# Built-in wood-burning fireplace for timber-framed walls

**Who and why**
- For house builders and renovators who want a real log fire in a framed wall, without masonry.
- Owners want to burn with the fire open, with sparks held back, or behind glass, and have nothing standing in the room.

**Volume, cost and maker**
- 600 a year.
- Factory cost: €1,600 at most.
- The maker is a sheet-metal shop. Dedicated tooling may cost €10,000 in all.

**What it must fit**
- Framed opening: 1,250 mm wide, 700 deep, 1,640 high, with the unit's front flush with the studs.
- Wall facing: 13 to 25 mm thick, neatly finished round the fire.
- Chimney: 8 in (203.2 mm) spigot, 51 mm long, axis central and 450 ± 5 mm behind the stud face. It puts up to 400 N on the fireplace.
- Outdoor air: 4 in (102 mm) duct, arriving low on the left.

**In use**
- Takes 450 mm logs.
- Clear opening for tending the fire: at least 700 x 480 mm.
- View through the glass: at least 650 x 440 mm.
- Changing between the three ways of burning takes one hand and 50 N at most. Whatever is moved stays where it is left.
- Draught and outdoor air are set from the room with the fire lit, without burnt fingers. No electricity.
- When unlit, at least 80% of the flue's area can be closed.
- The inner face of the glass can be cleaned, and the chimney swept, from the room without tools.

**Safety and handling**
- Framing and floor timber stays below 90 °C in the type test (UL 127).
- Delivered assembled, 265 kg at most, and hoisted into place.

The designer's answer:

## What the wall leaves for the fire

The frame is 1,250 mm wide and timber needs an air space. V-shaped spacers that stand 49 mm off each side, and 10 mm of play in all, leave a jacket of 1,142 mm. A door 880 mm wide then leaves 131 mm on each side for whatever carries it.

The load cases are:
- 400 N of chimney
- a 50 N hand on a door, away from its guides
- firebox walls near 350 °C beside a jacket that must stay cool
- the whole unit hanging from a hoist

## Two closures that vanish

| Choice | Option | Outcome |
|---|---|---|
| Opening | Slide sideways | Even two 440 mm halves don't fit the 131 mm beside the opening |
| | Swing out | A 440 mm leaf stands in the room while the fire burns |
| | **Lift behind the upper front** | Fits the height; chosen |
| Balance | Springs | 125 N of door over 537 mm, varying by only ±25 N, needs 0.093 N/mm: 1,610 mm of stretch without initial tension |
| | **Counterweights** | Constant force, unaffected by heat; chosen |
| Firebox | Cast iron, 6 mm | The 1.2 m² of wall weighs 52 kg, and needs patterns |
| | **Welded steel, 3 mm** | The same wall weighs 28 kg; chosen |
| Insulation | Air gap alone | Jacket near 187 °C |
| | **Blanket, gap and rear board** | Rear jacket near 84 °C; chosen |

Screen and glass run in separate planes, 55 mm apart. The screen lifts 600 mm and the glass 537 mm. The raised screen's top reaches 1,373 mm, inside the 1,481 mm jacket.

## Doors that balance and don't rack

The glass door with its carriage weighs 12.7 kg. Two 40 mm bars, 642 mm long, weigh 6.3 kg each and match it. Thinner 35 mm bars would be 839 mm long. With the 537 mm drop they need 1,376 mm, but their tops start only 1,270 mm above the floor. The screen's bars are 217 mm long.

Each door is located on the 15 mm rod beside its handle. The arm is 116 mm and the screen's bushes are 521 mm apart, so a 50 N push loads each bush with 11 N. Located on the far rod, the arm would be 853 mm and the load 82 N. Open forks on the other rod give 4 mm for heat growth. The bushes are graphite bronze, as oil would burn off.

Each glass-door rope carries 62 N. Bolts 1 mm outside the pulley rims keep a slack 2 mm rope in its groove.

For cleaning, the glass frame unlatches from its carriage and swings out 87.5°. A tongue on it then enters a notch in the firebox front and holds the carriage down.

## Keeping heat from the studs

Refractory panels line the firebox. Outside it come a 25 mm blanket, a 23 mm rear air gap and a 13 mm board on the jacket's back.

For the rear wall, the thermal resistances in m²K/W are 0.31 for the blanket, 0.13 for the board and 0.125 each for the gap and the outer surface. That gives 25 + 325 × 0.125 / 0.69 = 84 °C at the jacket. The sides have no board, so there the same sum gives 25 + 325 × 0.125 / 0.56 = 98 °C. Spacers add 49 mm to the timber at the sides and rear, and 147 mm above, with a heat shield between.

The door columns stay cooler than the firebox. They are welded to it at one height and slide in an eye 671 mm higher, where the firebox grows about 2.6 mm (671 × 12e-6 × 325).

## Draught and air from the room

The damper is a 198 mm plate in a 204 mm collar, so it closes (198/204)² = 94%. Its shaft is 613 mm above the visible opening's top edge. A lever therefore hangs down to the hand: 51 mm of travel at its hole turns the plate 80° through a 60 mm crank. A clip keeps the lever on the crank pin.

Outdoor air passes two ports of 5,760 mm² together, covered by a sliding gate, and rises through the firebox floor under an ember guard. The air lever has a silicone cap. One loose beech handle fits both doors and the damper lever.

## Making it without press tools

There are more than 50 sheet shapes. €10,000 would leave under €200 a tool, so sheet is laser-cut and folded on a press brake.

| Pieces | Material | Process and its demands |
|---|---|---|
| Jacket, front panels, spacers, shield | Galvanised DX51D, 0.8 mm | Laser, brake; holes clear of bends |
| Firebox, hood | S235, 3 mm; hood roof 6 mm | Laser, brake, weld, then paint; corners open to the torch |
| Flue collar | S235, 3 mm | Laser, roll, seam weld; drilled in line for the shaft |
| Door frames, carriage, trim, sill, bearers, column brackets | S235, 1.5 to 3 mm | Laser, brake, weld, paint |
| Baffle ledges and arms | Stainless 304, 3 mm | Laser; they stand in the flames |
| Counterweights | S235 bar | Saw, drill, tap; cut to the door's mass |
| Guide rods | C45, hard-chromed | Saw, tap |
| Pulleys, axles | 11SMnPb30 | Turn |
| Andirons | Cast iron | Sand cast; draft and fillets |
| Handle grip | Beech | Turn, oil |

Bought parts are the glass-ceramic pane (781 x 527 x 5 mm, rated 760 °C), refractory panels, ceramic-fibre baffles, insulation, seals, mesh, ropes, bushes and fasteners.

## Building from the fire outwards

1. Weld the firebox, hood, collar and columns. Fit the damper and air gate, and set the core on the base.
2. Wrap the blanket and bed the door seal. Fit lining, hearth, andirons, ember guard and baffles.
3. Glaze the glass frame, join it to its carriage, and fit both doors with their rods.
4. Add weights, pulleys, ropes and keeper bolts.
5. Close the back, sides and front; a 1 mm shim sets the jambs clear of the screen. Push the damper lever's clip on from above before the ceiling and top go on.
6. Add spacers, shield and trim. Two pins lock the doors for transport.

## Against the brief

| Target | Verdict |
|---|---|
| Framed opening | Met: 1,240 x 683 x 1,628 mm |
| Facing 13 to 25 mm | Met: slotted trim takes 11 to 32 mm |
| Chimney fit | Met: 204 mm bore, 53 mm deep, axis at 447 mm |
| Chimney load | To be tested; 200 N at 17 mm on a 100 mm strip of the 6 mm hood roof gives 6 MPa |
| Air duct | Met: 101.2 mm sleeve |
| 450 mm logs | Met: 452 mm at the rear lining, 623 at mid-depth |
| Clear opening | Met: 790 x 537 mm; 498 high above the hearth's lip |
| View | Met: 746 x 500 mm |
| Burning open | Not shown: the flue has 7.6% of the opening's area, under the handbook's one-twelfth for round flues, so smoke may spill. The least chimney height must be worked out, then proved by a smoke test |
| One hand, 50 N, stays put | To be tested; weights match, but the seal's drag is unknown, and play in the bushes can leave the screen only 0.5 mm clear of the jambs, where it might rub |
| Controls usable when lit, no electricity | No electricity: met; touch temperatures to be tested |
| Flue closed 80% | Met: 94% |
| Cleaning the glass | Met: glass swings 87.5° |
| Sweeping | To be tested: the baffles lift out loose, but the brush must pass the open damper plate, its fin and the two lifting eyes; if it can't, whatever blocks it must be made to come out by hand |
| Timber below 90 °C | Missed for now: the underside of the base is estimated near 100 °C, and the type test is still to come. Insulation must go in between firebox floor and base, and under the feet of the bearers, which would carry heat past it. It must leave the air inlet open; its thickness is to be worked out. So is the temperature of the side timber, 49 mm from a 98 °C jacket; above 90 °C, the sides need a board too |
| 265 kg, hoisted | About 239 kg estimated, to be weighed. The lift by two eyes in the collar is to be tested; 1,170 N on the same strip of hood roof gives 33 MPa, or 66 with all the weight on one eye. A 3 mm roof would see 133 MPa, a factor of only 1.8 below yield, so the roof is a separate 6 mm plate. The collar and hood walls welded to it are 3 mm and share this bending, so they are still to be checked |
| €1,600 | Not costed; served by folded sheet, stock bar and standard parts |
| €10,000 tooling | Not costed; the andiron pattern and the refractory panels' moulds are the main dedicated tools |

Trade-offs I accept, save where a change is named:
- Air-wash slots under the glass stay open, so the gate governs only about half the air. This is no airtight stove, and its emissions aren't worked out.
- Small gaps remain round the glass frame.
- Beside the screen, the jacket's jambs reach to within 1 mm of it. With 0.5 mm of play in the bushes that is at most 1.5 mm, like the mesh's openings; jambs 8 mm shorter would leave 9 mm for sparks.
- At the screen's foot, a hole 3 mm square stays open at each end of its pad, and a 2 mm slot between each jamb's notch and the sill, so small sparks can still get out there. A pad 880 mm long closes the holes, and notches 1 mm shallower bring the slots to 1 mm.
- Above the screen, a gap about 24 mm deep, or 34 mm with a 25 mm facing, still lets sparks out, so holding them back is missed there. The damper lever swings in this gap, and a fixed strip would need a 4 mm slot for it. A cover that moves with the lever has to be worked out; any drag on the screen counts towards the 50 N.
- The damper has no gasket.
- The glass latch is held by its own weight.
- The pulleys have no access hatch, and the doors have no fall arrest if a rope breaks. Each rope needs a catch that grips the guide rod when it goes slack, still to be worked out and then proved by cutting a rope.

For the buyer: the model that follows doesn't have four changes yet: the insulation under the firebox, the cover above the screen, the longer pad and shallower notches at its foot, and the rope catches. All four hold up its release, as each guards against fire or a falling load.

design.py (build123d, millimetres) builds the pieces and their assembly, and ends with product, the parts list, where each made piece names the folder of its shop programs. Its other words: bodies: what moves as one, the first standing still; joins: how the copies of a body hold; joints: a tree, each at 0 in the pose drawn; after: joints that move first; holds_by: the pair that keeps a setting, or hand, or load; stops: copies that meet at the end of a range; loops: pins that close a linkage; couples: gears, screws, belts and cables; cables: drawn only; order: each copy with the way it comes from, and how far; show: about six seconds of the product at work; along: threaded on before the wire is fixed; beside: lies by the product; in_place: wound, tied or threaded where it sits; carries: the load of its use; yearly: how many are made in a year; spec: the ratings, loads, sizes and flows of such a product; turn: leaves its place by turning. Part 1 of 3:

FILE: design.py
"""Built-in wood-burning fireplace with a counterweighted glass door and spark screen."""
from math import asin, atan, atan2, cos, degrees, hypot, pi, radians, sin, tan

from build123d import *


# Jacket
SKIN = 0.8
HALF, SIDE_DEPTH, DEPTH, HEIGHT, SPLAY_ANGLE = 571, 316, 634, 1481, 40
SPLAY_LENGTH = (DEPTH - SIDE_DEPTH) / cos(radians(SPLAY_ANGLE))
BACK_HALF = HALF - SPLAY_LENGTH * sin(radians(SPLAY_ANGLE))
MOUTH_HALF, REVEAL = 433, 44  # the reveal ends 1 mm short of the screen, to hold sparks back
BASE_LIP, RAIL_TOP, TOP_LIP, TOP_APRON = 15, 106, 25, 51
ANCHOR_WIDTH, ANCHOR_REACH, ANCHOR_SIDE = 24, 24, 96
SCREW_D, PILOT, THICK_PILOT, CLEAR, EDGE = 4.8, 3.4, 3.8, 5.3, 0.5  # No. 10 sheet-metal screws in plain holes
BASE_ROW, TOP_ROW, APRON_ROW, CEILING_ROW, KNOCKOUT_SLIT = 8, 1465, 1436, 1437, 1.5
GAS_D, GAS_AT, PIN_HOLE, PIN_Z = 35, (287, 154), 20, 655
PIN_Z_LEFT = 735
INLET_D, INLET_Y, INLET_SPLAY, INLET_Z = 102, 229, 98, 63  # for 4 in duct
CEILING_Z, CEILING_LIP = 1446, 18
PANEL_Y, BAND_Z, BAND_HEIGHT, HEADER_Z, HEADER_LIP = 14, 1093, 203, 817, 24
FACING_HOLES_X, FACING_HOLES_Z = (-383, -128, 128, 383), (130, 345, 560, 775)

# Spacers, heat shield and trim
VEE_Z, VEE_OUT, VEE_HALF, VEE_FOOT = (328, 1184), 49, 33, 15
VEE_WINDOW, VEE_NOTCH, VEE_REAR = (64, 36), 42, 143
VEE_SIDE_WINDOWS, VEE_SPLAY_WINDOWS, VEE_NOTCHES = (57, 164, 271), (53, 158, 263, 368), (112, 180)
TENT_X, TENT_WIDTH, TENT_HEIGHT, TENT_ANGLE, TENT_FOOT = 448, 64, 149, 15, 53
TENT_HALF, TENT_SLOT, TENT_SLOT_PITCH = TENT_HEIGHT * tan(radians(TENT_ANGLE)), (60, 10), (32, 76)
SHIELD_Z, SHIELD_DEPTH, SHIELD_TILT, SHIELD_LIP = 1539, 226, 6, 13
TRIM_Y, TRIM_HALF, TRIM_Z, TRIM_FACE, TRIM_T, SLEEVE_T = -18, 460, (70, 818), 39, 3, 1.5
SLEEVE_TOP, SLEEVE_BACK, SLEEVE_SLOTS, TRIM_HEAD = 790, 34, (154, 723), 36
SILL_Y, SILL_Z, SILL_T = 38, 139, 2

# Flue and damper
FLUE_BORE, FLUE_Y, FLUE_GAP = 204, 447, 224  # slips over an 8 in (203.2) chimney spigot
PLATE = 3
FLUE_D = FLUE_BORE + 2 * PLATE
DAMPER_D, FIN_X, FIN_T, EYE_TOP, EYE, EYE_T = 198, (22, 98), 6, 1456, (46, 50), 6
SPIGOT, SPIGOT_GAP = 53, 3  # room for a 51 mm spigot
SHAFT_D, SHAFT_Z, DAMPER_TURN, CRANK, PIN_D = 10, 1392, 80, 60, 8
LEVER_Y, LEVER_Z, LEVER_DROP, LEVER_WIDTH, HANGER_Z = 30, 990, 250, 24, 1420
STOP_Z, STOP_T, LEVER_SHOULDER, SHIM_T = 830, 1.5, 4, 0.2
SHAFT_LENGTH, CRANK_PIN, STUD_HOLE, STUD_SLOT = 534, 16, 6.2, 8.3  # for DIN 923 M6 shoulder screws
CRANK_CLIP_AT, CRANK_GROOVE, CRANK_SLOT, CRANK_CLIP_T = 13.5, 6, 0.75, 0.7  # for a DIN 6799 6 clip
LEVER_LEAN = degrees(atan2(CRANK * sin(radians(DAMPER_TURN / 2)), SHAFT_Z - LEVER_Z - CRANK * cos(radians(DAMPER_TURN / 2))))

# Firebox, lining and baffles
BEARER_T, BEARER_Y, BEARER_SPLAY, BEARER_TOP, BEARER_FLANGE = 2, 156, 200, 118, 30
HEARTH_Z = BEARER_TOP + PLATE
FIRE_FRONT, FIRE_BACK, FIRE_HALF, FIRE_ANGLE = 127, 569, 430, 22.5
FIRE_TAPER = tan(radians(FIRE_ANGLE))
FIRE_BACK_HALF = FIRE_HALF - (FIRE_BACK - FIRE_FRONT) * FIRE_TAPER
FIRE_OPENING, FIRE_LINTEL, LINTEL_RETURN = 395, 730, 30
EAR_Z, EAR_HEIGHT, EAR_X, TIE_WIDTH = (221, 892), 80, 500, 20
GUARD, GUARD_T, GUARD_SLOT, AIR_SLOT, AIR_PITCH = (740, 40, 46), 1.5, 3, (108, 12), 120
HOOD_Z, HOOD_TOP, HOOD_FRONT, HOOD_HALF, ROOF_T = 952, 1327, 326, 226, 6
HOOD_BACK_HALF = HOOD_HALF - (FIRE_BACK - HOOD_FRONT) * FIRE_TAPER
STRIP_WIDTH, LINING_HEIGHT, STRIP_T, LINING_T, LINING_BACK_HALF = 146, 584, 9, 22, 240
LINING_FRONT, LINING_BACK, BOARD_T, FLOOR_T = FIRE_FRONT + GUARD[1] + 2, FIRE_BACK - STRIP_T - LINING_T, 12, 25
LAGGING_T, LAGGING_Z, GAS_POCKET, GAS_SKIN = 25, 180, GAS_D + 5, 6
BRICK, COURSE = 228, LINING_HEIGHT / 4
BAFFLE_T, BAFFLE_SLOPE, BAFFLE_Z, ARM_X, ARM_REACH = 20, 20, (860, 1080), 140, 110
FRONT_BAFFLE, REAR_BAFFLE, LEDGE_SPAN, LEDGE_LAP = (775, 521, 260), (375, 431, 145), (40, 220), 25
BAFFLE_HEEL = BAFFLE_T * sin(radians(BAFFLE_SLOPE))
ANDIRON_X, ANDIRON_Y, ANDIRON_FOOT, ANDIRON_HEIGHT = 150, 238, (62, 84, 15), 200
ANDIRON_POST_Y, ANDIRON_HOLES = -14, [(x, 26) for x in (-16, 16)]
STUD_D, STUD_LENGTH, CLINCH_HOLE, M6_CLEAR = 6, 12, 8.7, 6.6

# Air supply
GATE_X, GATE_ARM, GATE_TRAVEL, GATE_Z, GATE_T = -388, 18, 72, 115, 3
PORTS_X, PORT, PORT_Z, GATE_PINS = (-333, -205), (50, 58), 58, (-348, 80)
GATE_PIN_Z, AIR_BOX_X, ADAPTER_LENGTH, DUCT_T, DUCT_Z = 97, -176, 48, 1.5, 20
GATE_ROOT, GATE_SHOULDER, WASHER_T = 96, 16, 1.6
SPRING_WIRE, SPRING_D, SPRING_COILS, SPRING_FREE, SPRING_FITTED = 1, 11.5, 4, 14.5, GATE_SHOULDER - GATE_T - WASHER_T  # 6 N each

# Doors
DOOR_HALF, DOOR_HEIGHT, SCREEN_RISE = 440, 631, 4
PAD, SEAL_WIDTH = (860, 16, 3), 12
DOOR_FOOT = SILL_Z + PAD[2]
DOOR_Z = DOOR_FOOT + DOOR_HEIGHT / 2
SCREEN_Y, SCREEN_T, SCREEN_DEEP, SCREEN_WINDOW, SCREEN_BEAD, MESH_T = 45, 1.5, 19, (794, 572), 21, 1
DOOR_T, CARRIAGE_Y, SASH_Y, SASH_DEEP, SASH_Z, VENT_Z = 2, 120, 86, 31, 458, 170
SEAT_Y = CARRIAGE_Y - DOOR_T
PANE, TAPE, SIGHT = (781, 527, 5), 3, (746, 500)
SASH_WIDTH, SASH_HEIGHT = (size + 2 * (TAPE + DOOR_T) for size in PANE[:2])
RETAINER_T, RETAINER_LENGTH, RETAINER_Z, RIVET_PITCH = 1.5, 180, 140, 110
KNUCKLE_D, KNUCKLE_BORE, KNUCKLE_LENGTH, LUG_T, HINGE_Z = 16, 8.5, 24, 8, (222, 670)
HINGE_SHOULDER, TONGUE_Z, TONGUE_REACH, TONGUE_WIDTH, TONGUE_PLAY = KNUCKLE_LENGTH + 1, 200, 23, 12, 2
HINGE_X, HINGE_Y = -(SASH_WIDTH + KNUCKLE_D) / 2, SASH_Y + SASH_DEEP - KNUCKLE_D / 2
JAMB = (HINGE_X + TRIM_HALF - TRIM_FACE, HINGE_Y - TRIM_Y)  # the open door meets this edge of the trim
SWING = 90 + degrees(atan2(*JAMB) - asin((HINGE_Y - SASH_Y) / hypot(*JAMB)))
LATCH_Y, LATCH_T, LATCH_SHOULDER, LATCH_PITCH, LATCH_LIFT = 107, 5, 6, 80, 10
HOOK_DEPTH, HOOK_MOUTH, HOOK_WEDGE, HOOK_RAMP = 3, 7, 10, 27  # mouth and lift leave room for the glass door's sag
CATCH_Y, CATCH_RISE = (87, 95), 8
SOCKET_BAR, SOCKET_LENGTH, SOCKET_IN, SOCKET_BORE, SOCKET_MOUTH, SOCKET_DEEP = 20, 83, 70, 10.5, 13, 16
GRIP_D, GRIP_LENGTH, GRIP_ROUND, GRIP_BORE, GRIP_DEEP, STEM_D, STEM_LENGTH, STEM_LEAD = 28, 100, 4, 10.1, 60, 10, 140, 1.5

# Door guides and counterweights
TRACK_Y, SCREEN_LIFT, GLASS_LIFT = (52, 107), 600, 537
COLUMN_Y, COLUMN_X, COLUMN_DEEP, COLUMN_FLANGE, HEAD_Z = sum(TRACK_Y) / 2, (445, 565), 135, 110, 1310
FOOT_Z = SKIN + COLUMN_FLANGE
CORD_X, ROD_X, TUBE_X, ROD_D, TUBE_D, TUBE_WALL = 456, 484, 532, 15, 45, 1.5
ROD_LENGTH, TUBE_PROUD, TERMINAL_TAIL = HEAD_Z - FOOT_Z, 13, 10
RUNNER, FORK_WIDTH, FORK_FLOAT, CORD_D, TERMINAL_D, TERMINAL_LENGTH = (58, 25, 20), 28, 4, 2, 6, 55
GUIDE_D, GUIDE_BORE, BUSH_D, BUSH_BORE, BUSH_GRIP = 20, 16, 16, 12, 0.04  # heat tightens bronze in steel
PULLEY_X, PULLEY_Z, PULLEY_R = (CORD_X + TUBE_X) / 2, 1372, (TUBE_X - CORD_X) / 2
PULLEY_D, PULLEY_ROOT, PULLEY_WIDTH, GROOVE = 86, 2 * PULLEY_R - CORD_D, RUNNER[2], 3
AXLE_D, AXLE_LENGTH, CLIP_GROOVE, CLIP_T, CLIP_SLOT = 11.9, 146, 9, 1.1, 1.15
CLIPS_AT = sorted(y - COLUMN_Y + side * (reach + CLIP_SLOT / 2) for side in (-1, 1) for y, reach in
                  [(COLUMN_Y, COLUMN_DEEP / 2 + 0.6), *[(y, PULLEY_WIDTH / 2 + 0.3) for y in TRACK_Y]])
TAP_DEPTH, DRILL_DEPTH = 16, 20
WEIGHT_D, WEIGHT_TOP, SCREEN_WEIGHT, GLASS_WEIGHT = 40, 1270, 217, 642
BUFFER_D, BUFFER_T, KEEPER_GAP, KEEPER_ANGLE, KEEPER_LENGTH = 25, 10, CORD_D / 2, 55, 50
PIN_Y, PIN_GUIDE, PIN_GUIDE_LENGTH, PIN_GUIDE_ROUND = COLUMN_Y, TRACK_Y[1] - TRACK_Y[0] - TUBE_D, 60, 2
DOORSTOP_D, DOORSTOP_LENGTH, DOORSTOP_GRIP, DOORSTOP_BEND = 6, 160, 40, 9

UP = (Align.CENTER, Align.CENTER, Align.MIN)
DOWN = (Align.CENTER, Align.CENTER, Align.MAX)
CUT = Mode.SUBTRACT


def slanted_wall(x, y, angle):
    """An upright wall that runs back and inward from (x, y): x along it, y up, z out."""
    return Plane((x, y, 0), (-sin(radians(angle)), cos(radians(angle)), 0), (cos(radians(angle)), sin(radians(angle)), 0))


def pair(*places):
    """Each place and its twin on the other side, for a piece that is symmetric about its own XZ plane."""
    planes = [Plane(place) for place in places]
    twins = [Plane(*[(-v.X, v.Y, v.Z) for v in (p.origin, p.x_dir, p.z_dir)]) for p in planes]
    return [p.location for both in zip(planes, twins) for p in both]


def row(wall, along, heights, proud=0):
    """Places on a wall of the right half, with their twins on the left."""
    return pair(*[wall.location * Pos(s, z, proud) for s in along for z in heights])


FRONT, SIDE, SPLAY = Plane.XZ, slanted_wall(HALF, 0, 0), slanted_wall(HALF, SIDE_DEPTH, SPLAY_ANGLE)
BACK, JAMB_WALL = slanted_wall(0, DEPTH, 90), slanted_wall(MOUTH_HALF, 0, 180)
FIRE_WALL, FIRE_REAR = slanted_wall(FIRE_HALF, FIRE_FRONT, FIRE_ANGLE), slanted_wall(0, FIRE_BACK, 90)
PLAN = [(HALF, 0), (HALF, SIDE_DEPTH), (BACK_HALF, DEPTH)]
JACKET_WALLS = [(SIDE, 2, SIDE_DEPTH - 2), (SPLAY, 2, SPLAY_LENGTH - 2), (BACK, 2 - BACK_HALF, 0)]

VEE_SIDE_HOLES, VEE_SPLAY_HOLES, VEE_REAR_HOLES = (15, 152, 293), (140, 260), (VEE_REAR / 2,)
VEE_HOLE = VEE_HALF + VEE_FOOT / 2
SIDE_VEES, SPLAY_VEES, REAR_VEES = row(SIDE, [0], VEE_Z), row(SPLAY, [2], VEE_Z), row(BACK, [1 - BACK_HALF], VEE_Z)
TENTS = [Pos(x, 0, HEIGHT) for x in (TENT_X, -TENT_X)]
SHIELD = Pos(0, 0, SHIELD_Z) * Rot(X=SHIELD_TILT)
SHIELD_HALF = TENT_X - TENT_HALF + (SHIELD_Z - HEIGHT) * tan(radians(TENT_ANGLE)) - SKIN / cos(radians(TENT_ANGLE))
SHIELD_EDGE = slanted_wall(SHIELD_HALF, 0, -degrees(atan(tan(radians(TENT_ANGLE)) * sin(radians(SHIELD_TILT)))))
SHIELD_FLARE = degrees(asin(sin(radians(TENT_ANGLE)) * cos(radians(SHIELD_TILT))))

# Sheet-metal screws: each place is the face that the head bears on
BASE_SCREWS = [*row(SIDE, (35, 165, 295), [BASE_ROW], SKIN), *row(SPLAY, (20, 140, 276, 400), [BASE_ROW], SKIN), *row(BACK, (97, 270), [BASE_ROW], SKIN),
               *row(FRONT, (444, 561), [RAIL_TOP - 8], SKIN)]
TOP_SCREWS = [*row(SIDE, (16, 89, 231, 303), [TOP_ROW], SKIN), *row(SPLAY, (17, 92, 208, 324, 400), [TOP_ROW], SKIN),
              *row(BACK, (97, 270), [TOP_ROW], SKIN), *row(FRONT, (441, 561), [APRON_ROW], SKIN)]
CEILING_SCREWS = [*row(SIDE, (29, 158, 287), [CEILING_ROW]), *row(SPLAY, (17, 144, 272), [CEILING_ROW]), *row(BACK, [200], [CEILING_ROW]),
                  *row(FRONT, [138], [1418], -PANEL_Y)]
SEAM_SCREWS = row(SPLAY, [400], (430, 735, 1040, CEILING_ROW))
BEARER_SCREWS = [*row(SIDE, [120], (27, 103)), *row(SPLAY, [175], (27, 143))]
PANEL_SCREWS = row(JAMB_WALL, [-6.5], (830, 972, 1082, 1307, 1387), SKIN)
TRIM_SCREWS = row(JAMB_WALL, [-10], SLEEVE_SLOTS, SLEEVE_T)
VEE_SCREWS = [vee * Pos(s, z, SKIN) for vees, along in ((SIDE_VEES, VEE_SIDE_HOLES), (SPLAY_VEES, VEE_SPLAY_HOLES), (REAR_VEES, VEE_REAR_HOLES))
              for vee in vees for s in along for z in (-VEE_HOLE, VEE_HOLE)]
TENT_SCREWS = [tent * Pos(x, 14, SKIN) for tent in TENTS for x in (6 - TENT_FOOT, TENT_FOOT - 6)]
SHIELD_SCREWS = pair(*[SHIELD * SHIELD_EDGE.location * Rot(X=SHIELD_FLARE + 180) * Pos(s, -7.5, SKIN) for s in (10, 56)])
ADAPTER = Pos(-HALF, INLET_Y, INLET_Z) * Rot(Y=-90)
ADAPTER_HOLES = [(z, y) for z in (-34, 40) for y in (-66, 66)]
ADAPTER_SCREWS = [ADAPTER * Pos(z, y, SKIN) for z, y in ADAPTER_HOLES]
DUCT_SCREWS = [FRONT.location * Pos(x, DUCT_Z - 9, SKIN - BEARER_Y) for x in (-400, 0, 400)]
SCREWS = [*BASE_SCREWS, *TOP_SCREWS, *CEILING_SCREWS, *SEAM_SCREWS, *BEARER_SCREWS, *PANEL_SCREWS, *TRIM_SCREWS, *VEE_SCREWS,
          *TENT_SCREWS, *SHIELD_SCREWS, *ADAPTER_SCREWS, *DUCT_SCREWS]
BLANKET, BLANKET_Z = (490, 1250, 13), 780
BLANKET_SCREWS = row(BACK, [120], (BLANKET_Z - 570, BLANKET_Z, BLANKET_Z + 570))

# Places inside
REAR_BEARER = SPLAY.offset(-SKIN).from_local_coords((BEARER_SPLAY, 0))
HANDS = [Pos(), Rot(Y=180)]  # a flat piece serves the left side turned over
BAFFLES = [Pos(0, FIRE_FRONT + BAFFLE_HEEL, BAFFLE_Z[0]) * Rot(X=BAFFLE_SLOPE), Pos(0, FIRE_BACK - BAFFLE_HEEL, BAFFLE_Z[1]) * Rot(Z=180) * Rot(X=BAFFLE_SLOPE)]
ARMS = [Pos(x, FIRE_BACK, BAFFLE_Z[1]) * Rot(Z=-90) * Rot(X=90) for x in (-ARM_X, ARM_X)]
LINING_CLIPS, CLIP_HOLE = pair(FIRE_WALL.location * Pos(230, HEARTH_Z + LINING_HEIGHT + 1) * Rot(0, 180, 90)), (20, 0)
STUDS = [clip * Pos(*CLIP_HOLE) for clip in LINING_CLIPS]
STUD_NUTS = [stud * Pos(Z=PLATE) for stud in STUDS]
GAS_ALONG = (GAS_AT[0] - FIRE_FRONT) / cos(radians(FIRE_ANGLE))  # in line with the jacket's gas knockouts
ANDIRONS = [Pos(x, ANDIRON_Y, HEARTH_Z) for x in (-ANDIRON_X, ANDIRON_X)]
ANDIRON_BOLTS = [andiron * Pos(*hole) for andiron in ANDIRONS for hole in ANDIRON_HOLES]
HOOD_CORNERS = [Vector(FIRE_HALF, FIRE_FRONT, HOOD_Z), Vector(FIRE_BACK_HALF, FIRE_BACK, HOOD_Z),
                Vector(HOOD_BACK_HALF, FIRE_BACK, HOOD_TOP), Vector(HOOD_HALF, HOOD_FRONT, HOOD_TOP)]
HOOD_SIDE = Plane(HOOD_CORNERS[0], FIRE_WALL.x_dir, FIRE_WALL.x_dir.cross(HOOD_CORNERS[3] - HOOD_CORNERS[0]))
HOOD_SLOPE = Plane((0, FIRE_FRONT, HOOD_Z), (1, 0, 0), (0, HOOD_Z - HOOD_TOP, HOOD_FRONT - FIRE_FRONT))
SCREEN, CARRIAGE = Pos(0, SCREEN_Y, DOOR_Z) * Rot(X=-90), Pos(0, CARRIAGE_Y, DOOR_Z) * Rot(X=90)
SASH, LATCH = Pos(0, SASH_Y, SASH_Z) * Rot(X=-90), SIDE.location * Pos(LATCH_Y, SASH_Z, SASH_WIDTH / 2 - HALF)
LATCH_PINS = [LATCH * Pos(0, z) for z in (-LATCH_PITCH / 2, LATCH_PITCH / 2)]
RETAINERS = pair(*[SASH * Pos(SASH_WIDTH / 2 - DOOR_T, z, DOOR_T + 2 * TAPE + PANE[2]) for z in (-RETAINER_Z, RETAINER_Z)])
RETAINER_HOLES = [Pos(DOOR_T, y, 10) * Rot(Y=90) for y in (-RIVET_PITCH / 2, RIVET_PITCH / 2)]
RIVETS = [retainer * hole for retainer in RETAINERS for hole in RETAINER_HOLES]
SOCKETS = [Pos(DOOR_HALF - SCREEN_T - SOCKET_IN, SCREEN_Y + 2 * SCREEN_T, DOOR_FOOT + SCREEN_T + SOCKET_BAR / 2) * Rot(X=90),
           Pos(SOCKET_IN + DOOR_T - DOOR_HALF, SEAT_Y - DOOR_T - SOCKET_BAR, DOOR_FOOT + DOOR_T + SOCKET_BAR / 2) * Rot(90, 0, 180)]
HINGES = [Pos(HINGE_X, HINGE_Y, z) for z in HINGE_Z]
GUIDES = [(y, z) for y, lift in zip(TRACK_Y, (SCREEN_LIFT, GLASS_LIFT)) for z in (HEAD_Z - BUFFER_T - lift - RUNNER[2], SILL_Z + 20)]
GUIDED = (0, 0, 180, 180)  # each door is located on the side of its handle: the screen at the right, the glass at the left
RUNNERS = [Pos(0, y, z) * Rot(Z=turn) * Pos(ROD_X, 0) for (y, z), turn in zip(GUIDES, GUIDED)]
FORKS = [Pos(0, y, z + RUNNER[2] - LUG_T) * Rot(Z=turn + 180) * Pos(ROD_X, 0) for (y, z), turn in zip(GUIDES, GUIDED)]
TERMINALS = pair(*[Pos(CORD_X, y, z) for y, z in GUIDES[::2]])
TERMINAL_NUTS = [guide * Pos(CORD_X - ROD_X, 0) * Rot(X=180) for k in (0, 2) for guide in (FORKS[k], RUNNERS[k])]
RODS, TUBES = (pair(*[Pos(x, y, z) for y in TRACK_Y]) for x, z in ((ROD_X, FOOT_Z), (TUBE_X, FOOT_Z - TUBE_PROUD)))
ROD_BOLTS = [rod * end for end in (Pos(Z=-PLATE) * Rot(X=180), Pos(Z=ROD_LENGTH + PLATE)) for rod in RODS]

AXLES = [Pos(x, COLUMN_Y, PULLEY_Z) * Rot(X=-90) for x in (PULLEY_X, -PULLEY_X)]
PULLEYS = [axle * Pos(Z=y - COLUMN_Y - PULLEY_WIDTH / 2) for y in TRACK_Y for axle in AXLES]
KEEPER_HOLES = [Pos(PULLEY_X, 0, PULLEY_Z - HEAD_Z) * Rot(Y=turn) * Pos(Z=(PULLEY_D + STUD_D) / 2 + KEEPER_GAP) for turn in (-KEEPER_ANGLE, KEEPER_ANGLE)]
KEEPERS = pair(*[Pos(0, COLUMN_Y, HEAD_Z) * hole * Rot(X=turn) * Pos(Z=COLUMN_DEEP / 2) for hole in KEEPER_HOLES for turn in (90, -90)])  # bolts over the ropes
PINS = [row(SIDE, [PIN_Y], [PIN_Z])[0], row(SIDE, [PIN_Y], [PIN_Z_LEFT])[1]]  # the right doorstop pin locks the screen, the left one the glass
WEIGHTS = pair(*[Pos(TUBE_X, y, WEIGHT_TOP) for y in TRACK_Y])
GATE_STUDS = [Pos(x, BEARER_Y, GATE_PIN_Z) * Rot(X=90) for x in GATE_PINS]
LEVER = Pos(0, LEVER_Y, LEVER_Z) * Rot(X=90) * Rot(Z=LEVER_LEAN) * Rot(Y=180)
CRANK_ARM = Pos(0, LEVER_Y + 3 * PLATE + 0.5, SHAFT_Z) * Rot(X=90) * Rot(Z=-DAMPER_TURN / 2)

HANDLE = Pos(-500, 520, GRIP_D / 2) * Rot(Z=-SPLAY_ANGLE) * Rot(X=-90)


def sheet_section(t, *points):
    """Section of folded sheet: t thick on the left of the points, inside radius t."""
    path = [Vector(p) for p in points]
    lefts = [Vector(0, 0, 1).cross(b - a).normalized() for a, b in zip(path, path[1:])]
    corners = list(zip([lefts[0], *lefts], [*lefts, lefts[-1]]))
    other = [p + (a + b) * t / (1 + a.dot(b)) for p, (a, b) in zip(path, corners)]
    with BuildSketch() as section:
        Polygon(*path, *other[::-1], align=None)
        for near, far, (a, b) in list(zip(path, other, corners))[1:-1]:
            inner, outer = (far, near) if a.cross(b).Z > 0 else (near, far)
            fillet(section.vertices().sort_by_distance(inner)[0], t)
            fillet(section.vertices().sort_by_distance(outer)[0], 2 * t)
    return section.sketch


def fold(wall, start, end, t, *points):
    """A folded strip that runs along a wall; its points are (out, up)."""
    with BuildPart() as strip:
        with BuildSketch(Plane(wall.origin + wall.x_dir * start, wall.z_dir, -wall.x_dir)):
            add(sheet_section(t, *points))
        extrude(amount=end - start, dir=wall.x_dir)
    return strip.part


def wrap(bottom, top, t, *points):
    """An upright folded sheet; its points are (x, y)."""
    return fold(Plane((0, 0, 0), (0, 0, -1), (1, 0, 0)), -top, -bottom, t, *points)


def tray(width, height, deep, t):
    """A plate on z = 0 with all four edges folded up."""
    with BuildPart() as pan:
        Box(width - 4 * t, height - 4 * t, t, align=UP)
        for turn, (across, span) in zip((0, 90, 180, 270), [(width, height), (height, width)] * 2):
            add(fold(slanted_wall(0, 0, turn), 2.5 * t - span / 2, span / 2 - 2.5 * t, t, (across / 2 - 3 * t, 0), (across / 2, 0), (across / 2, deep)))
    return pan.part


def both_ways(*points):
    """A right-hand outline followed by its left-hand half."""
    return [*points, *[(-x, y) for x, y in points[::-1]]]


def holes(d, places, deep=4):
    with Locations(*places):
        Hole(d / 2, deep)


def knockout(d, place, width=KNOCKOUT_SLIT):
    """A slug that stays on two bridges until it is struck out."""
    with BuildSketch(place, mode=Mode.PRIVATE) as slit:
        Circle(d / 2)
        Circle(d / 2 - width, mode=CUT)
        Rectangle(d, 2, mode=CUT)
    extrude(slit.sketch, width + 1, both=True, mode=CUT)


# ---- Jacket
def make_base():
    lip = [(0, BASE_LIP), (0, SKIN), (-3, SKIN)]
    anchors = [SIDE.location * Pos(ANCHOR_SIDE, 0), SPLAY.location * Pos(SPLAY_LENGTH / 2, 0)]
    with BuildPart() as base:
        with BuildSketch():
            Polygon(*both_ways(*PLAN), align=None)
            offset(amount=-SKIN, kind=Kind.INTERSECTION)
        extrude(amount=SKIN)
        for wall, start, end in JACKET_WALLS:
            add(fold(wall, start, end, SKIN, *lip))
        add(fold(FRONT, 0, HALF - 2, SKIN, (0, RAIL_TOP), *lip[1:]))
        with Locations(Pos(MOUTH_HALF / 2, 0, RAIL_TOP)):
            Box(MOUTH_HALF + 2, 4, 4 * SKIN, mode=CUT)
        add(fold(FRONT, 0, MOUTH_HALF - 1, SKIN, (-SILL_Y, RAIL_TOP - SKIN), (0, RAIL_TOP - SKIN), (0, RAIL_TOP - 5)))
        with Locations(*anchors):
            Box(ANCHOR_WIDTH + 3, 2 * BASE_LIP, 2 * SKIN, mode=CUT)
            with Locations((0, SKIN / 2, -SKIN)):
                Box(ANCHOR_WIDTH, SKIN, ANCHOR_REACH + SKIN, align=UP)
        holes(5, [anchor * Pos(Z=ANCHOR_REACH - 10) * Rot(X=90) for anchor in anchors])
        holes(INLET_D + 4, [SIDE.location * Pos(INLET_Y, INLET_Z)])
        split(bisect_by=Plane.YZ)
        mirror(about=Plane.YZ)
        holes(CLEAR, BASE_SCREWS)
        holes(PILOT, [FRONT.location * Pos(x, RAIL_TOP - 16) for x in FACING_HOLES_X])
    return base.part


def jacket_side(left):
    end = SPLAY.origin + SPLAY.x_dir * (SPLAY_LENGTH - 1)
    with BuildPart() as side:
        add(wrap(2 * SKIN, HEIGHT - 2 * SKIN, SKIN, (MOUTH_HALF, REVEAL), (MOUTH_HALF, 0), *PLAN[:2], end))
        with Locations((MOUTH_HALF, 0, CEILING_Z - 2)):
            Box(6, 2 * REVEAL, 2 * TOP_LIP, align=UP, mode=CUT)
        with Locations((MOUTH_HALF, SILL_Y - 2, SILL_Z + 1)):  # room for the sill
            Box(6, REVEAL, SILL_Z + 1, align=(Align.CENTER, Align.MIN, Align.MAX), mode=CUT)
        holes(PILOT, [FRONT.location * Pos(MOUTH_HALF + 18, z) for z in FACING_HOLES_Z])
        holes(PIN_HOLE, [SIDE.location * Pos(PIN_Y, PIN_Z_LEFT if left else PIN_Z)])
        knockout(GAS_D, SIDE.location * Pos(*GAS_AT))
        if left:
            holes(INLET_D, [SIDE.location * Pos(INLET_Y, INLET_Z)])
            knockout(INLET_D, SPLAY.location * Pos(INLET_SPLAY, INLET_Z))
            mirror(about=Plane.YZ, mode=Mode.REPLACE)
        holes(PILOT, [*BASE_SCREWS, *TOP_SCREWS, *PANEL_SCREWS, *TRIM_SCREWS, *VEE_SCREWS, *ADAPTER_SCREWS])
        holes(CLEAR, [*CEILING_SCREWS, *SEAM_SCREWS, *BEARER_SCREWS])
    return side.part


def make_right_side():
    return jacket_side(False)


def make_left_side():
    return jacket_side(True)


def make_back():  # its folded edges lie inside the sides
    corner = Vector(BACK_HALF - SKIN / cos(radians(SPLAY_ANGLE)), DEPTH)
    tip = corner - SPLAY.x_dir * 26
    with BuildPart() as back:
        add(wrap(2 * SKIN, HEIGHT - 2 * SKIN, SKIN, *both_ways((tip.X, tip.Y), (corner.X, corner.Y))))
        holes(PILOT, [*BASE_SCREWS, *TOP_SCREWS, *SEAM_SCREWS, *VEE_SCREWS])
        holes(CLEAR, [*CEILING_SCREWS, *BLANKET_SCREWS])
    return back.part


def make_top():
    under = HEIGHT - SKIN
    with BuildPart() as top:
        with BuildSketch(Plane.XY.offset(under)):
            Polygon(*both_ways(*PLAN), align=None)
            offset(amount=-SKIN, kind=Kind.INTERSECTION)
        extrude(amount=SKIN)
        for wall, start, end in [*JACKET_WALLS, (FRONT, 0, HALF - 2)]:
            add(fold(wall, start, end, SKIN, (-3, under), (0, under), (0, HEIGHT - (TOP_APRON if wall is FRONT else TOP_LIP))))
        mirror(about=Plane.YZ)
        holes(FLUE_GAP, [Pos(0, FLUE_Y, HEIGHT)])
        holes(CLEAR, TOP_SCREWS)
        holes(PILOT, TENT_SCREWS)
    return top.part


def make_ceiling():  # inner top
    with BuildPart() as ceiling:
        with BuildSketch(Plane.XY.offset(CEILING_Z)):
            Polygon(*both_ways(*PLAN), align=None)
            offset(amount=-3 * SKIN, kind=Kind.INTERSECTION)
            Rectangle(2 * MOUTH_HALF, 2 * (PANEL_Y + 3 * SKIN), mode=CUT)
        extrude(amount=SKIN)
        for wall, start, end in [(SIDE, 5, SIDE_DEPTH - 3), (SPLAY, 3, SPLAY_LENGTH - 30), (BACK, 5 - BACK_HALF, 0)]:
            add(fold(wall, start, end, SKIN, (-5, CEILING_Z), (-2 * SKIN, CEILING_Z), (-2 * SKIN, CEILING_Z - CEILING_LIP)))
        add(fold(FRONT.offset(-PANEL_Y), 0, MOUTH_HALF - 4, SKIN, (-5, CEILING_Z), (-2 * SKIN, CEILING_Z), (-2 * SKIN, CEILING_Z - 2 * CEILING_LIP)))
        mirror(about=Plane.YZ)
        holes(FLUE_D + 6, [Pos(0, FLUE_Y, CEILING_Z)])
        holes(PILOT, CEILING_SCREWS)
    return ceiling.part


def front_panel(bottom, top):
    return wrap(bottom, top, SKIN, *both_ways((MOUTH_HALF, 0), (MOUTH_HALF, PANEL_Y + SKIN)))


def make_upper_panel():
    with BuildPart() as panel:
        add(front_panel(BAND_Z + BAND_HEIGHT + SKIN, CEILING_Z - 3))
        holes(CLEAR, [*PANEL_SCREWS, *CEILING_SCREWS])
    return panel.part


def make_middle_panel():
    top, behind = BAND_Z + BAND_HEIGHT - SKIN, -PANEL_Y - 2 * SKIN
    return fold(FRONT, 3 - MOUTH_HALF, MOUTH_HALF - 3, SKIN, (behind, top + 20), (behind, top), (-SKIN, top),
                (-SKIN, BAND_Z + SKIN), (behind, BAND_Z + SKIN), (behind, BAND_Z - 19))


def make_lower_panel():
    ledge, behind = HEADER_Z - SKIN, -PANEL_Y - SKIN
    with BuildPart() as panel:
        add(front_panel(HEADER_Z + 2 * SKIN, BAND_Z - SKIN))
        add(fold(FRONT, 3 - MOUTH_HALF, MOUTH_HALF - 3, SKIN, (behind, ledge + 5), (behind, ledge), (-SKIN, ledge), (-SKIN, HEADER_Z - HEADER_LIP)))
        holes(CLEAR, PANEL_SCREWS)
        holes(PILOT, [FRONT.location * Pos(x, HEADER_Z - 10) for x in FACING_HOLES_X])
    return panel.part


def vee_spacer(length, windows, screws, notch=None):  # one length for each face of the jacket
    flank, foot = hypot(VEE_OUT, VEE_HALF), VEE_HALF + VEE_FOOT
    with BuildPart() as vee:
        add(fold(Plane.XY, 0, length, SKIN, (0, foot), (0, VEE_HALF), (VEE_OUT, 0), (0, -VEE_HALF), (0, -foot)))
        for hand in (1, -1):
            slope = Plane((0, -hand * VEE_HALF, 0), (hand, 0, 0), (0, -hand * VEE_OUT, VEE_HALF))
            with BuildSketch(slope):
                with Locations(*[(hand * s, flank / 2) for s in windows]):
                    Rectangle(*VEE_WINDOW)
                if notch:
                    with Locations((hand * notch, 2 - VEE_FOOT)):
                        Rectangle(VEE_NOTCH, 2 * VEE_FOOT)
            extrude(amount=VEE_FOOT, both=True, mode=CUT)
        holes(CLEAR, [(s, z) for s in screws for z in (-VEE_HOLE, VEE_HOLE)])
    return vee.part


def make_side_spacer():
    return vee_spacer(SIDE_DEPTH - 2, VEE_SIDE_WINDOWS, VEE_SIDE_HOLES, VEE_NOTCHES[0])


def make_splay_spacer():
    return vee_spacer(SPLAY_LENGTH - 4, VEE_SPLAY_WINDOWS, VEE_SPLAY_HOLES, VEE_NOTCHES[1])


def make_rear_spacer():
    return vee_spacer(VEE_REAR, [VEE_REAR / 2], VEE_REAR_HOLES)


def make_top_spacer():
    with BuildPart() as tent:
        add(fold(Plane.YZ, 0, TENT_WIDTH, SKIN, (-TENT_FOOT, 0), (-TENT_HALF, 0), (0, TENT_HEIGHT), (TENT_HALF, 0), (TENT_FOOT, 0)))
        with BuildSketch(*[Plane((hand * TENT_HALF, TENT_WIDTH / 2, 0), (0, hand, 0), (hand * TENT_HEIGHT, 0, TENT_HALF)) for hand in (1, -1)]):
            with Locations((0, TENT_HEIGHT / 2)), GridLocations(*TENT_SLOT_PITCH, 2, 2):
                SlotOverall(*TENT_SLOT, rotation=90)
        extrude(amount=2 * SKIN, mode=CUT)
        holes(PILOT, [place.inverse() * screw for place in TENTS for screw in SHIELD_SCREWS])
        holes(CLEAR, [TENTS[0].inverse() * screw for screw in TENT_SCREWS], 2)
    return tent.part


def make_heat_shield():
    front, rear = (SHIELD_EDGE.from_local_coords((s, 0, -2 * SKIN)) for s in (0, SHIELD_DEPTH))
    with BuildPart() as shield:
        with BuildSketch():
            Polygon(*both_ways((front.X, front.Y), (rear.X, rear.Y)), align=None)
        extrude(amount=SKIN)
        add(fold(SHIELD_EDGE, 2, SHIELD_DEPTH - 1, SKIN, (-4, 0), (0, 0), (SHIELD_LIP * tan(radians(SHIELD_FLARE)), SHIELD_LIP)))
        add(fold(slanted_wall(0, rear.Y, 90), 2 - rear.X, 0, SKIN, (-2, 0), (2 * SKIN, 0), (2 * SKIN, SHIELD_LIP / 2)))
        mirror(about=Plane.YZ)
        holes(CLEAR, [SHIELD.inverse() * place for place in SHIELD_SCREWS], 2)
    return shield.part


def frame(width, height, inner_width, inner_height, t):
    with BuildPart() as plate:
        with BuildSketch():
            Rectangle(width, height)
            Rectangle(inner_width, inner_height, mode=CUT)
        extrude(amount=t)
    return plate.part


def make_trim_face():
    width, height = 2 * TRIM_HALF, TRIM_Z[1] - TRIM_Z[0]
    return frame(width, height, width - 2 * TRIM_FACE, height - 2 * TRIM_FACE, TRIM_T)


def make_trim_sleeve():
    with BuildPart() as sleeve:
        add(fold(Plane.YZ, TRIM_Y + TRIM_T, SLEEVE_BACK, SLEEVE_T, *both_ways((-MOUTH_HALF, SLEEVE_TOP), (-MOUTH_HALF, RAIL_TOP))))
        with BuildSketch(Plane.YZ):
            with Locations(*[((TRIM_Y + TRIM_T + SLEEVE_BACK) / 2, z) for z in SLEEVE_SLOTS]):
                SlotOverall(41, CLEAR)
        extrude(amount=HALF, both=True, mode=CUT)
    return sleeve.part


def slab(length, width, t):
    with BuildPart() as plate:
        Box(length, width, t, align=UP)
    return plate.part


def make_trim_head():
    return slab(2 * MOUTH_HALF, TRIM_HEAD, SLEEVE_T)


def ring(d, bore, length, edge=0):
    with BuildPart() as tube:
        with BuildSketch():
            Circle(d / 2)
            if bore:
                Circle(bore / 2, mode=CUT)
        extrude(amount=length)
        if edge:
            chamfer(tube.edges().filter_by(GeomType.CIRCLE).group_by(SortBy.RADIUS)[-1], edge)
    return tube.part


# ---- Firebox
def bearer(half, reach, tab, ears):
    """A channel across the base, with a tab folded forward at each end to lie on the jacket."""
    with BuildPart() as beam:
        add(wrap(SKIN, ears, BEARER_T, *both_ways((half + tab[0], tab[1]), (half, BEARER_T))))
        with Locations((0, 0, BEARER_TOP - 2 * BEARER_T - 1)):
            Box(2 * reach + 24, 10, 50, align=UP, mode=CUT)
        with Locations((0, 0, SKIN + 2 * BEARER_T + 1)):
            Box(2 * (reach + BEARER_T), 10, 50, align=DOWN, mode=CUT)
        add(fold(Plane.YZ.rotated((0, 0, 90)), -reach, reach, BEARER_T, (BEARER_FLANGE, BEARER_TOP), (0, BEARER_TOP), (0, SKIN), (BEARER_FLANGE, SKIN)))
    return beam.part


def make_front_bearer():
    with BuildPart() as beam:
        with Locations((0, BEARER_Y)):
            add(bearer(HALF - SKIN, DOOR_HALF, (0, -46), BEARER_TOP - BEARER_T))
        with BuildSketch(FRONT.offset(-BEARER_Y)):
            with Locations(*[(x, PORT_Z) for x in PORTS_X]):
                RectangleRounded(*PORT, 5)
        extrude(amount=-BEARER_T, mode=CUT)
        holes(STUD_HOLE, GATE_STUDS)
        holes(THICK_PILOT, [*BEARER_SCREWS, *DUCT_SCREWS])
    return beam.part


def make_rear_bearer():
    with BuildPart() as beam:
        with Locations((0, REAR_BEARER.Y - BEARER_T)):
            add(bearer(REAR_BEARER.X, 330, (-40 * SPLAY.x_dir.X, BEARER_T - 40 * SPLAY.x_dir.Y), 155))
        holes(THICK_PILOT, BEARER_SCREWS)
    return beam.part


def make_air_box():  # the bearers, the base and the left side are its other walls
    top = BEARER_TOP - BEARER_T - DUCT_T
    with BuildPart() as box:
        add(fold(Plane.YZ, BEARER_Y + BEARER_T, REAR_BEARER.Y - BEARER_T, DUCT_T, (-HALF, top), (AIR_BOX_X, top), (AIR_BOX_X, SKIN)))
        with BuildSketch():
            Polygon(*both_ways(*PLAN), align=None)
            offset(amount=-SKIN - 0.5, kind=Kind.INTERSECTION)
        extrude(amount=BEARER_TOP, mode=Mode.INTERSECT)
        with Locations(row(SPLAY, [BEARER_SPLAY], [top])[1]):
            Box(82, 10, 2 * (SKIN + BEARER_T + 1), mode=CUT)
        with Locations((0, BEARER_Y, SKIN)):
            Box(2 * HALF, 2 * BEARER_FLANGE + 1, 2 * BEARER_T + 1, mode=CUT)
            Box(2 * HALF, 4 * BEARER_T + 1, 4 * BEARER_T + 1, mode=CUT)
        with Locations((0, BEARER_Y, BEARER_TOP)):
            Box(2 * DOOR_HALF + 1, 4 * BEARER_T + 1, 16, mode=CUT)
    return box.part


def make_air_gate():  # its windows lie over the front bearer's ports when the lever is at the left
    left, right, tail = GATE_X - GATE_ROOT / 2, PORTS_X[1] + PORT[0] / 2 + 6, GATE_PINS[1] + 15
    bottom, waist, top = DUCT_Z + 3, GATE_PIN_Z - 20, GATE_Z - 8
    with BuildPart() as gate:
        # The arm's shoulders lie behind the sill, which takes a pull on the lever
        add(fold(Plane.YZ.rotated((0, 0, 90)), -GATE_X - GATE_ROOT / 2, -GATE_X + GATE_ROOT / 2, GATE_T,
                 (BEARER_Y, top - 2), (BEARER_Y, GATE_Z), (SILL_Y + SILL_T + 1, GATE_Z)))
        with Locations((GATE_X, 13, GATE_Z)):
            Box(GATE_ARM, SILL_Y, GATE_T, align=(Align.CENTER, Align.MIN, Align.MAX))
        with BuildSketch(FRONT.offset(GATE_T - BEARER_Y)):
            Polygon((left, bottom), (right, bottom), (right, waist), (tail, waist), (tail, top), (left, top), align=None)
            with Locations(*[(x, PORT_Z) for x in PORTS_X]):
                RectangleRounded(*PORT, 5, mode=CUT)
            with Locations(*[(x - GATE_TRAVEL / 2, GATE_PIN_Z) for x in GATE_PINS]):
                SlotCenterToCenter(GATE_TRAVEL + 6, STUD_SLOT, mode=CUT)
        extrude(amount=-GATE_T)
    return gate.part

def make_air_duct():  # it leads the gate's air to the floor's slots; its own floor stands clear of the base
    front, back = FIRE_FRONT - PLATE, BEARER_Y - SKIN
    with BuildPart() as duct:
        add(wrap(DUCT_Z + 3 * SKIN, BEARER_TOP, SKIN, *both_ways((-DOOR_HALF, BEARER_Y), (-DOOR_HALF, front))))
        add(fold(FRONT, 2 - DOOR_HALF, DOOR_HALF - 2, SKIN, (-back, DUCT_Z - 15), (-back, DUCT_Z), (-front, DUCT_Z), (-front, DUCT_Z + 5)))
        with Locations((GATE_X + GATE_ROOT / 2 + GATE_TRAVEL + 1, front, GATE_Z - GATE_T - 1)):
            Box(DOOR_HALF, 6, 10, align=(Align.MAX, Align.CENTER, Align.MIN), mode=CUT)
        holes(CLEAR, DUCT_SCREWS)
    return duct.part


def make_ember_guard():  # a hood over the floor's slots: air leaves by slits that face the door; it lifts out for cleaning
    with BuildPart() as guard:
        add(tray(*GUARD, GUARD_T))
        with BuildSketch(Plane.XZ.offset(-GUARD[1] / 2)):
            with Locations((0, 16)), GridLocations(AIR_PITCH, 7, 6, 3):
                SlotOverall(AIR_SLOT[0], GUARD_SLOT)
        extrude(amount=GUARD_T, mode=CUT)
    return guard.part


def make_gate_spring():  # its friction keeps the gate's setting
    return ring(SPRING_D, SPRING_D - 2 * SPRING_WIRE, SPRING_FITTED)


def make_adapter_sleeve():  # takes 4 in duct
    return ring(INLET_D - SKIN, INLET_D - 3 * SKIN, ADAPTER_LENGTH)


def make_adapter_flange():
    with BuildPart() as flange:
        with BuildSketch():
            with Locations((9, 0)):
                RectangleRounded(110, 154, 6)
            Circle(INLET_D / 2 - 1.5 * SKIN, mode=CUT)
            with Locations((-INLET_D / 2, 0)):
                Rectangle(40, 60, mode=CUT)
        extrude(amount=SKIN)
        holes(CLEAR, ADAPTER_HOLES)
    return flange.part


def make_sill():  # the doors shut on it, and the ends of its notch stop the air lever
    with BuildPart() as sill:
        add(fold(FRONT, -DOOR_HALF, DOOR_HALF, SILL_T, (PLATE - FIRE_FRONT, SILL_Z - SILL_T), (-SILL_Y - SILL_T, SILL_Z - SILL_T), (-SILL_Y - SILL_T, RAIL_TOP - 6)))
        with Locations((GATE_X + GATE_TRAVEL / 2, SILL_Y, GATE_Z + 13)):
            Box(GATE_TRAVEL + GATE_ARM, 4 * SILL_T, 30, align=DOWN, mode=CUT)
    return sill.part

def make_firebox_floor():  # outside air rises through its slots into the ember guard
    with BuildPart() as floor:
        with BuildSketch(Plane.XY.offset(BEARER_TOP)):
            Polygon(*both_ways((DOOR_HALF, FIRE_FRONT - PLATE), (DOOR_HALF, BEARER_Y + 4), (FIRE_BACK_HALF + 6, FIRE_BACK + 9)), align=None)
            with Locations((0, FIRE_FRONT + 12)), GridLocations(AIR_PITCH, 1, 6, 1):
                SlotOverall(*AIR_SLOT, mode=CUT)
        extrude(amount=PLATE)
        holes(CLINCH_HOLE, ANDIRON_BOLTS)
    return floor.part


def make_firebox_wrap():
    with BuildPart() as shell:
        add(wrap(HEARTH_Z, HOOD_Z, PLATE, *both_ways((-FIRE_HALF, FIRE_FRONT), (-FIRE_BACK_HALF, FIRE_BACK))))
        with BuildSketch(FIRE_REAR):
            Polygon(*both_ways((FIRE_BACK_HALF, HOOD_Z), (HOOD_BACK_HALF, HOOD_TOP)), align=None)
            Rectangle(2 * (FIRE_BACK_HALF - PLATE), 2 * HOOD_TOP, mode=Mode.INTERSECT)
        extrude(amount=PLATE)
        holes(STUD_D, STUDS)
        for place in row(FIRE_WALL, [GAS_ALONG], [GAS_AT[1]]):
            knockout(GAS_D, place, PLATE)
    return shell.part


def make_firebox_front():
    """The lintel's edge is folded back to keep it straight. The lower ears carry the columns, the upper ones their ties."""
    face, relief = FIRE_FRONT - PLATE, FIRE_LINTEL + 3 * PLATE
    ear = TUBE_X - (TUBE_D ** 2 / 4 - (face - TRACK_Y[1]) ** 2) ** 0.5
    with BuildPart() as front:
        with BuildSketch(FRONT.offset(-FIRE_FRONT)):
            Polygon(*both_ways((DOOR_HALF, HEARTH_Z), (DOOR_HALF, HOOD_Z)), align=None)
            for z, half in zip(EAR_Z, (ear, EAR_X)):
                with Locations((0, z)):
                    Rectangle(2 * half, EAR_HEIGHT)
            with Locations((0, (SILL_Z + relief) / 2)):
                RectangleRounded(2 * FIRE_OPENING, relief - SILL_Z, 2, mode=CUT)
            with Locations((HINGE_X, TONGUE_Z)):
                RectangleRounded(2 * (TONGUE_REACH - 2), LUG_T + 2 * TONGUE_PLAY, 2, mode=CUT)
        extrude(amount=PLATE)
        add(fold(FRONT, 4 - FIRE_OPENING, FIRE_OPENING - 4, PLATE, (-face - LINTEL_RETURN, FIRE_LINTEL), (-face, FIRE_LINTEL), (-face, relief)))
    return front.part


def make_hood():
    length = hypot(HOOD_FRONT - FIRE_FRONT, HOOD_TOP - HOOD_Z)
    with BuildPart() as hood:
        with BuildSketch(HOOD_SLOPE):
            Polygon(*both_ways((FIRE_HALF, 0), (HOOD_HALF, length)), align=None)
        extrude(amount=PLATE)
    return hood.part


def make_hood_roof():  # thicker than the hood, as the whole unit hangs from it when hoisted
    with BuildPart() as roof:
        with BuildSketch(Plane.XY.offset(HOOD_TOP + PLATE - ROOF_T)):
            Polygon(*both_ways((HOOD_HALF, HOOD_FRONT), (HOOD_BACK_HALF, FIRE_BACK)), align=None)
            with Locations((0, FLUE_Y)):
                Circle(FLUE_BORE / 2, mode=CUT)
        extrude(amount=ROOF_T)
    return roof.part


def make_hood_side():
    with BuildPart() as side:
        with BuildSketch(Plane.XZ):
            Polygon(*[HOOD_SIDE.to_local_coords(corner) for corner in HOOD_CORNERS], align=None)
        extrude(amount=PLATE / 2, both=True)
    return side.part


def make_flue_collar():  # takes an 8 in chimney spigot
    with BuildPart() as collar:
        add(ring(FLUE_D, FLUE_BORE, HEIGHT - HOOD_TOP - PLATE))
        holes(SHAFT_D + 0.5, [Pos(Z=SHAFT_Z - HOOD_TOP - PLATE) * Rot(X=90)], FLUE_D)
    return collar.part


def make_lifting_eye():
    """The chimney's spigot slips down between the eye and the collar."""
    (wide, high), seat = EYE, HEIGHT - SPIGOT - EYE_TOP + EYE[1]
    with BuildPart() as eye:
        with BuildSketch():
            Polygon((0, 0), (0, seat), (-SPIGOT_GAP, seat), (-SPIGOT_GAP, high), (-wide, high), (-wide, 0), align=None)
            fillet(vertices().group_by(Axis.X)[0], 24)
            with Locations((-wide / 2, high / 2)):
                Circle(14, mode=CUT)
        extrude(amount=EYE_T / 2, both=True)
    return eye.part


def make_baffle_arm():  # the rear baffle is drawn forward off two of these
    rise = (ARM_REACH - BAFFLE_HEEL) * tan(radians(BAFFLE_SLOPE))
    with BuildPart() as arm:
        with BuildSketch():
            Polygon((0, -40), (ARM_REACH, rise - 12), (ARM_REACH, rise), (BAFFLE_HEEL, 0), (0, 0), align=None)
        extrude(amount=PLATE / 2, both=True)
    return arm.part


def make_baffle_ledge():  # for sweeping, the front baffle slides left off the right ledge and comes out on edge
    root, tip, depth = FRONT_BAFFLE
    wall = [(FIRE_HALF - ((BAFFLES[0] * Pos(0, s, -PLATE)).position.Y - FIRE_FRONT) * FIRE_TAPER, s) for s in LEDGE_SPAN]
    edge = [((root + (tip - root) * s / depth) / 2 - LEDGE_LAP, s) for s in LEDGE_SPAN[::-1]]
    with BuildPart() as ledge:
        with BuildSketch():
            Polygon(*wall, *edge, align=None)
        extrude(amount=PLATE / 2, both=True)
    return ledge.part


def make_lining_clip():
    reach = STRIP_T + LINING_T + 1
    with BuildPart() as clip:
        add(fold(Plane.YZ, -20, 20, PLATE, (-20, reach), (0, reach), (0, 0), (32, 0)))
        holes(M6_CLEAR, [CLIP_HOLE])
    return clip.part


# ---- Damper and its lever
def make_damper_plate():  # shut, it leaves a gap round its edge
    return ring(DAMPER_D, 0, PLATE)


def make_damper_fin():  # a weight past centre: with the lever's wave washer it holds the damper open or shut
    return slab(FIN_X[1] - FIN_X[0], HEIGHT - SHAFT_Z + SHAFT_D / 2, FIN_T)


def make_damper_shaft():
    return ring(SHAFT_D, 0, SHAFT_LENGTH)


def make_shaft_washer():
    return ring(20, SHAFT_D + 0.2, PLATE)


def make_crank():
    with BuildPart() as crank:
        with BuildSketch():
            SlotCenterPoint((0, -CRANK / 2), (0, 0), 24)
        extrude(amount=PLATE)
        holes(SHAFT_D + 0.2, [(0, 0)])
        holes(PIN_D + 0.2, [(0, -CRANK)])
    return crank.part


def make_crank_pin():  # a clip in its groove keeps the lever on it, with room to float
    with BuildPart() as pin:
        add(ring(PIN_D, 0, CRANK_PIN, EDGE))
        with Locations((0, 0, CRANK_CLIP_AT - CRANK_SLOT / 2)):
            add(ring(PIN_D + 1, CRANK_GROOVE, CRANK_SLOT), mode=CUT)
    return pin.part


def make_lever_hanger():  # the front bearing of the damper's shaft
    face = LEVER_Y + PLATE
    with BuildPart() as hanger:
        add(fold(FRONT, -56, 56, PLATE, (30 - FLUE_Y + 40, HANGER_Z), (-face - PLATE, HANGER_Z), (-face - PLATE, SHAFT_Z - 15)))
        holes(FLUE_D, [Pos(0, FLUE_Y, HANGER_Z)])
        holes(SHAFT_D + 0.5, [FRONT.location * Pos(0, SHAFT_Z, -face)])
    return hanger.part


def make_damper_lever():  # the loose handle fits the hole in its tip, for when it is hot
    near = SHAFT_Z - CRANK - LEVER_Z
    with BuildPart() as lever:
        with BuildSketch():
            with Locations((0, (near + 38 - LEVER_DROP) / 2)):
                SlotOverall(near + 38 + LEVER_DROP, LEVER_WIDTH, rotation=90)
            with Locations((0, near + 11)):
                SlotCenterToCenter(26, PIN_D + 0.3, rotation=90, mode=CUT)
            Circle(STUD_SLOT / 2, mode=CUT)
            with Locations((0, LEVER_WIDTH / 2 - LEVER_DROP)):
                Circle((STEM_D + 1) / 2, mode=CUT)
        extrude(amount=PLATE)
    return lever.part


def make_lever_stop():  # it carries the lever's pivot; its slot guides and stops the lever close to the hand
    half = (LEVER_Z - STOP_Z) * tan(radians(LEVER_LEAN)) + LEVER_WIDTH / 2 / cos(radians(LEVER_LEAN))
    panel, seat, step = -PANEL_Y - SKIN, STOP_T - LEVER_Y, LEVER_Z - 25
    with BuildPart() as stop:
        add(fold(FRONT, -half - 25, half + 25, STOP_T, (-LEVER_Y - 9, STOP_Z), (panel, STOP_Z), (panel, step), (seat, step), (seat, LEVER_Z + 20)))
        with Locations((0, LEVER_Y + PLATE / 2, STOP_Z)):
            Box(2 * half, PLATE + 1, 4 * STOP_T, mode=CUT)
        holes(STUD_HOLE, [LEVER])
    return stop.part


# ---- Guides and counterweights
def make_column_bracket():
    """Head of a column; turned over, its foot."""
    tracks = [y - COLUMN_Y for y in TRACK_Y]
    with BuildPart() as bracket:
        add(fold(FRONT, *COLUMN_X, PLATE, *both_ways((-COLUMN_DEEP / 2, COLUMN_FLANGE), (-COLUMN_DEEP / 2, 0))))
        with BuildSketch():
            with Locations(*[(TUBE_X, y) for y in tracks]):
                Circle((TUBE_D + 0.3) / 2)
            with Locations(*[(CORD_X - 5, y) for y in tracks]):
                SlotOverall(30, 2 * TERMINAL_D)
        extrude(amount=PLATE, mode=CUT)
        holes(M6_CLEAR, [(ROD_X, y) for y in tracks])
        holes(12.2, [Pos(PULLEY_X, 0, PULLEY_Z - HEAD_Z) * Rot(X=90)], COLUMN_DEEP)
        holes(M6_CLEAR, [hole * Rot(X=90) for hole in KEEPER_HOLES], COLUMN_DEEP)
    return bracket.part


def make_weight_tube():
    return ring(TUBE_D, TUBE_D - 2 * TUBE_WALL, ROD_LENGTH + 2 * TUBE_PROUD)
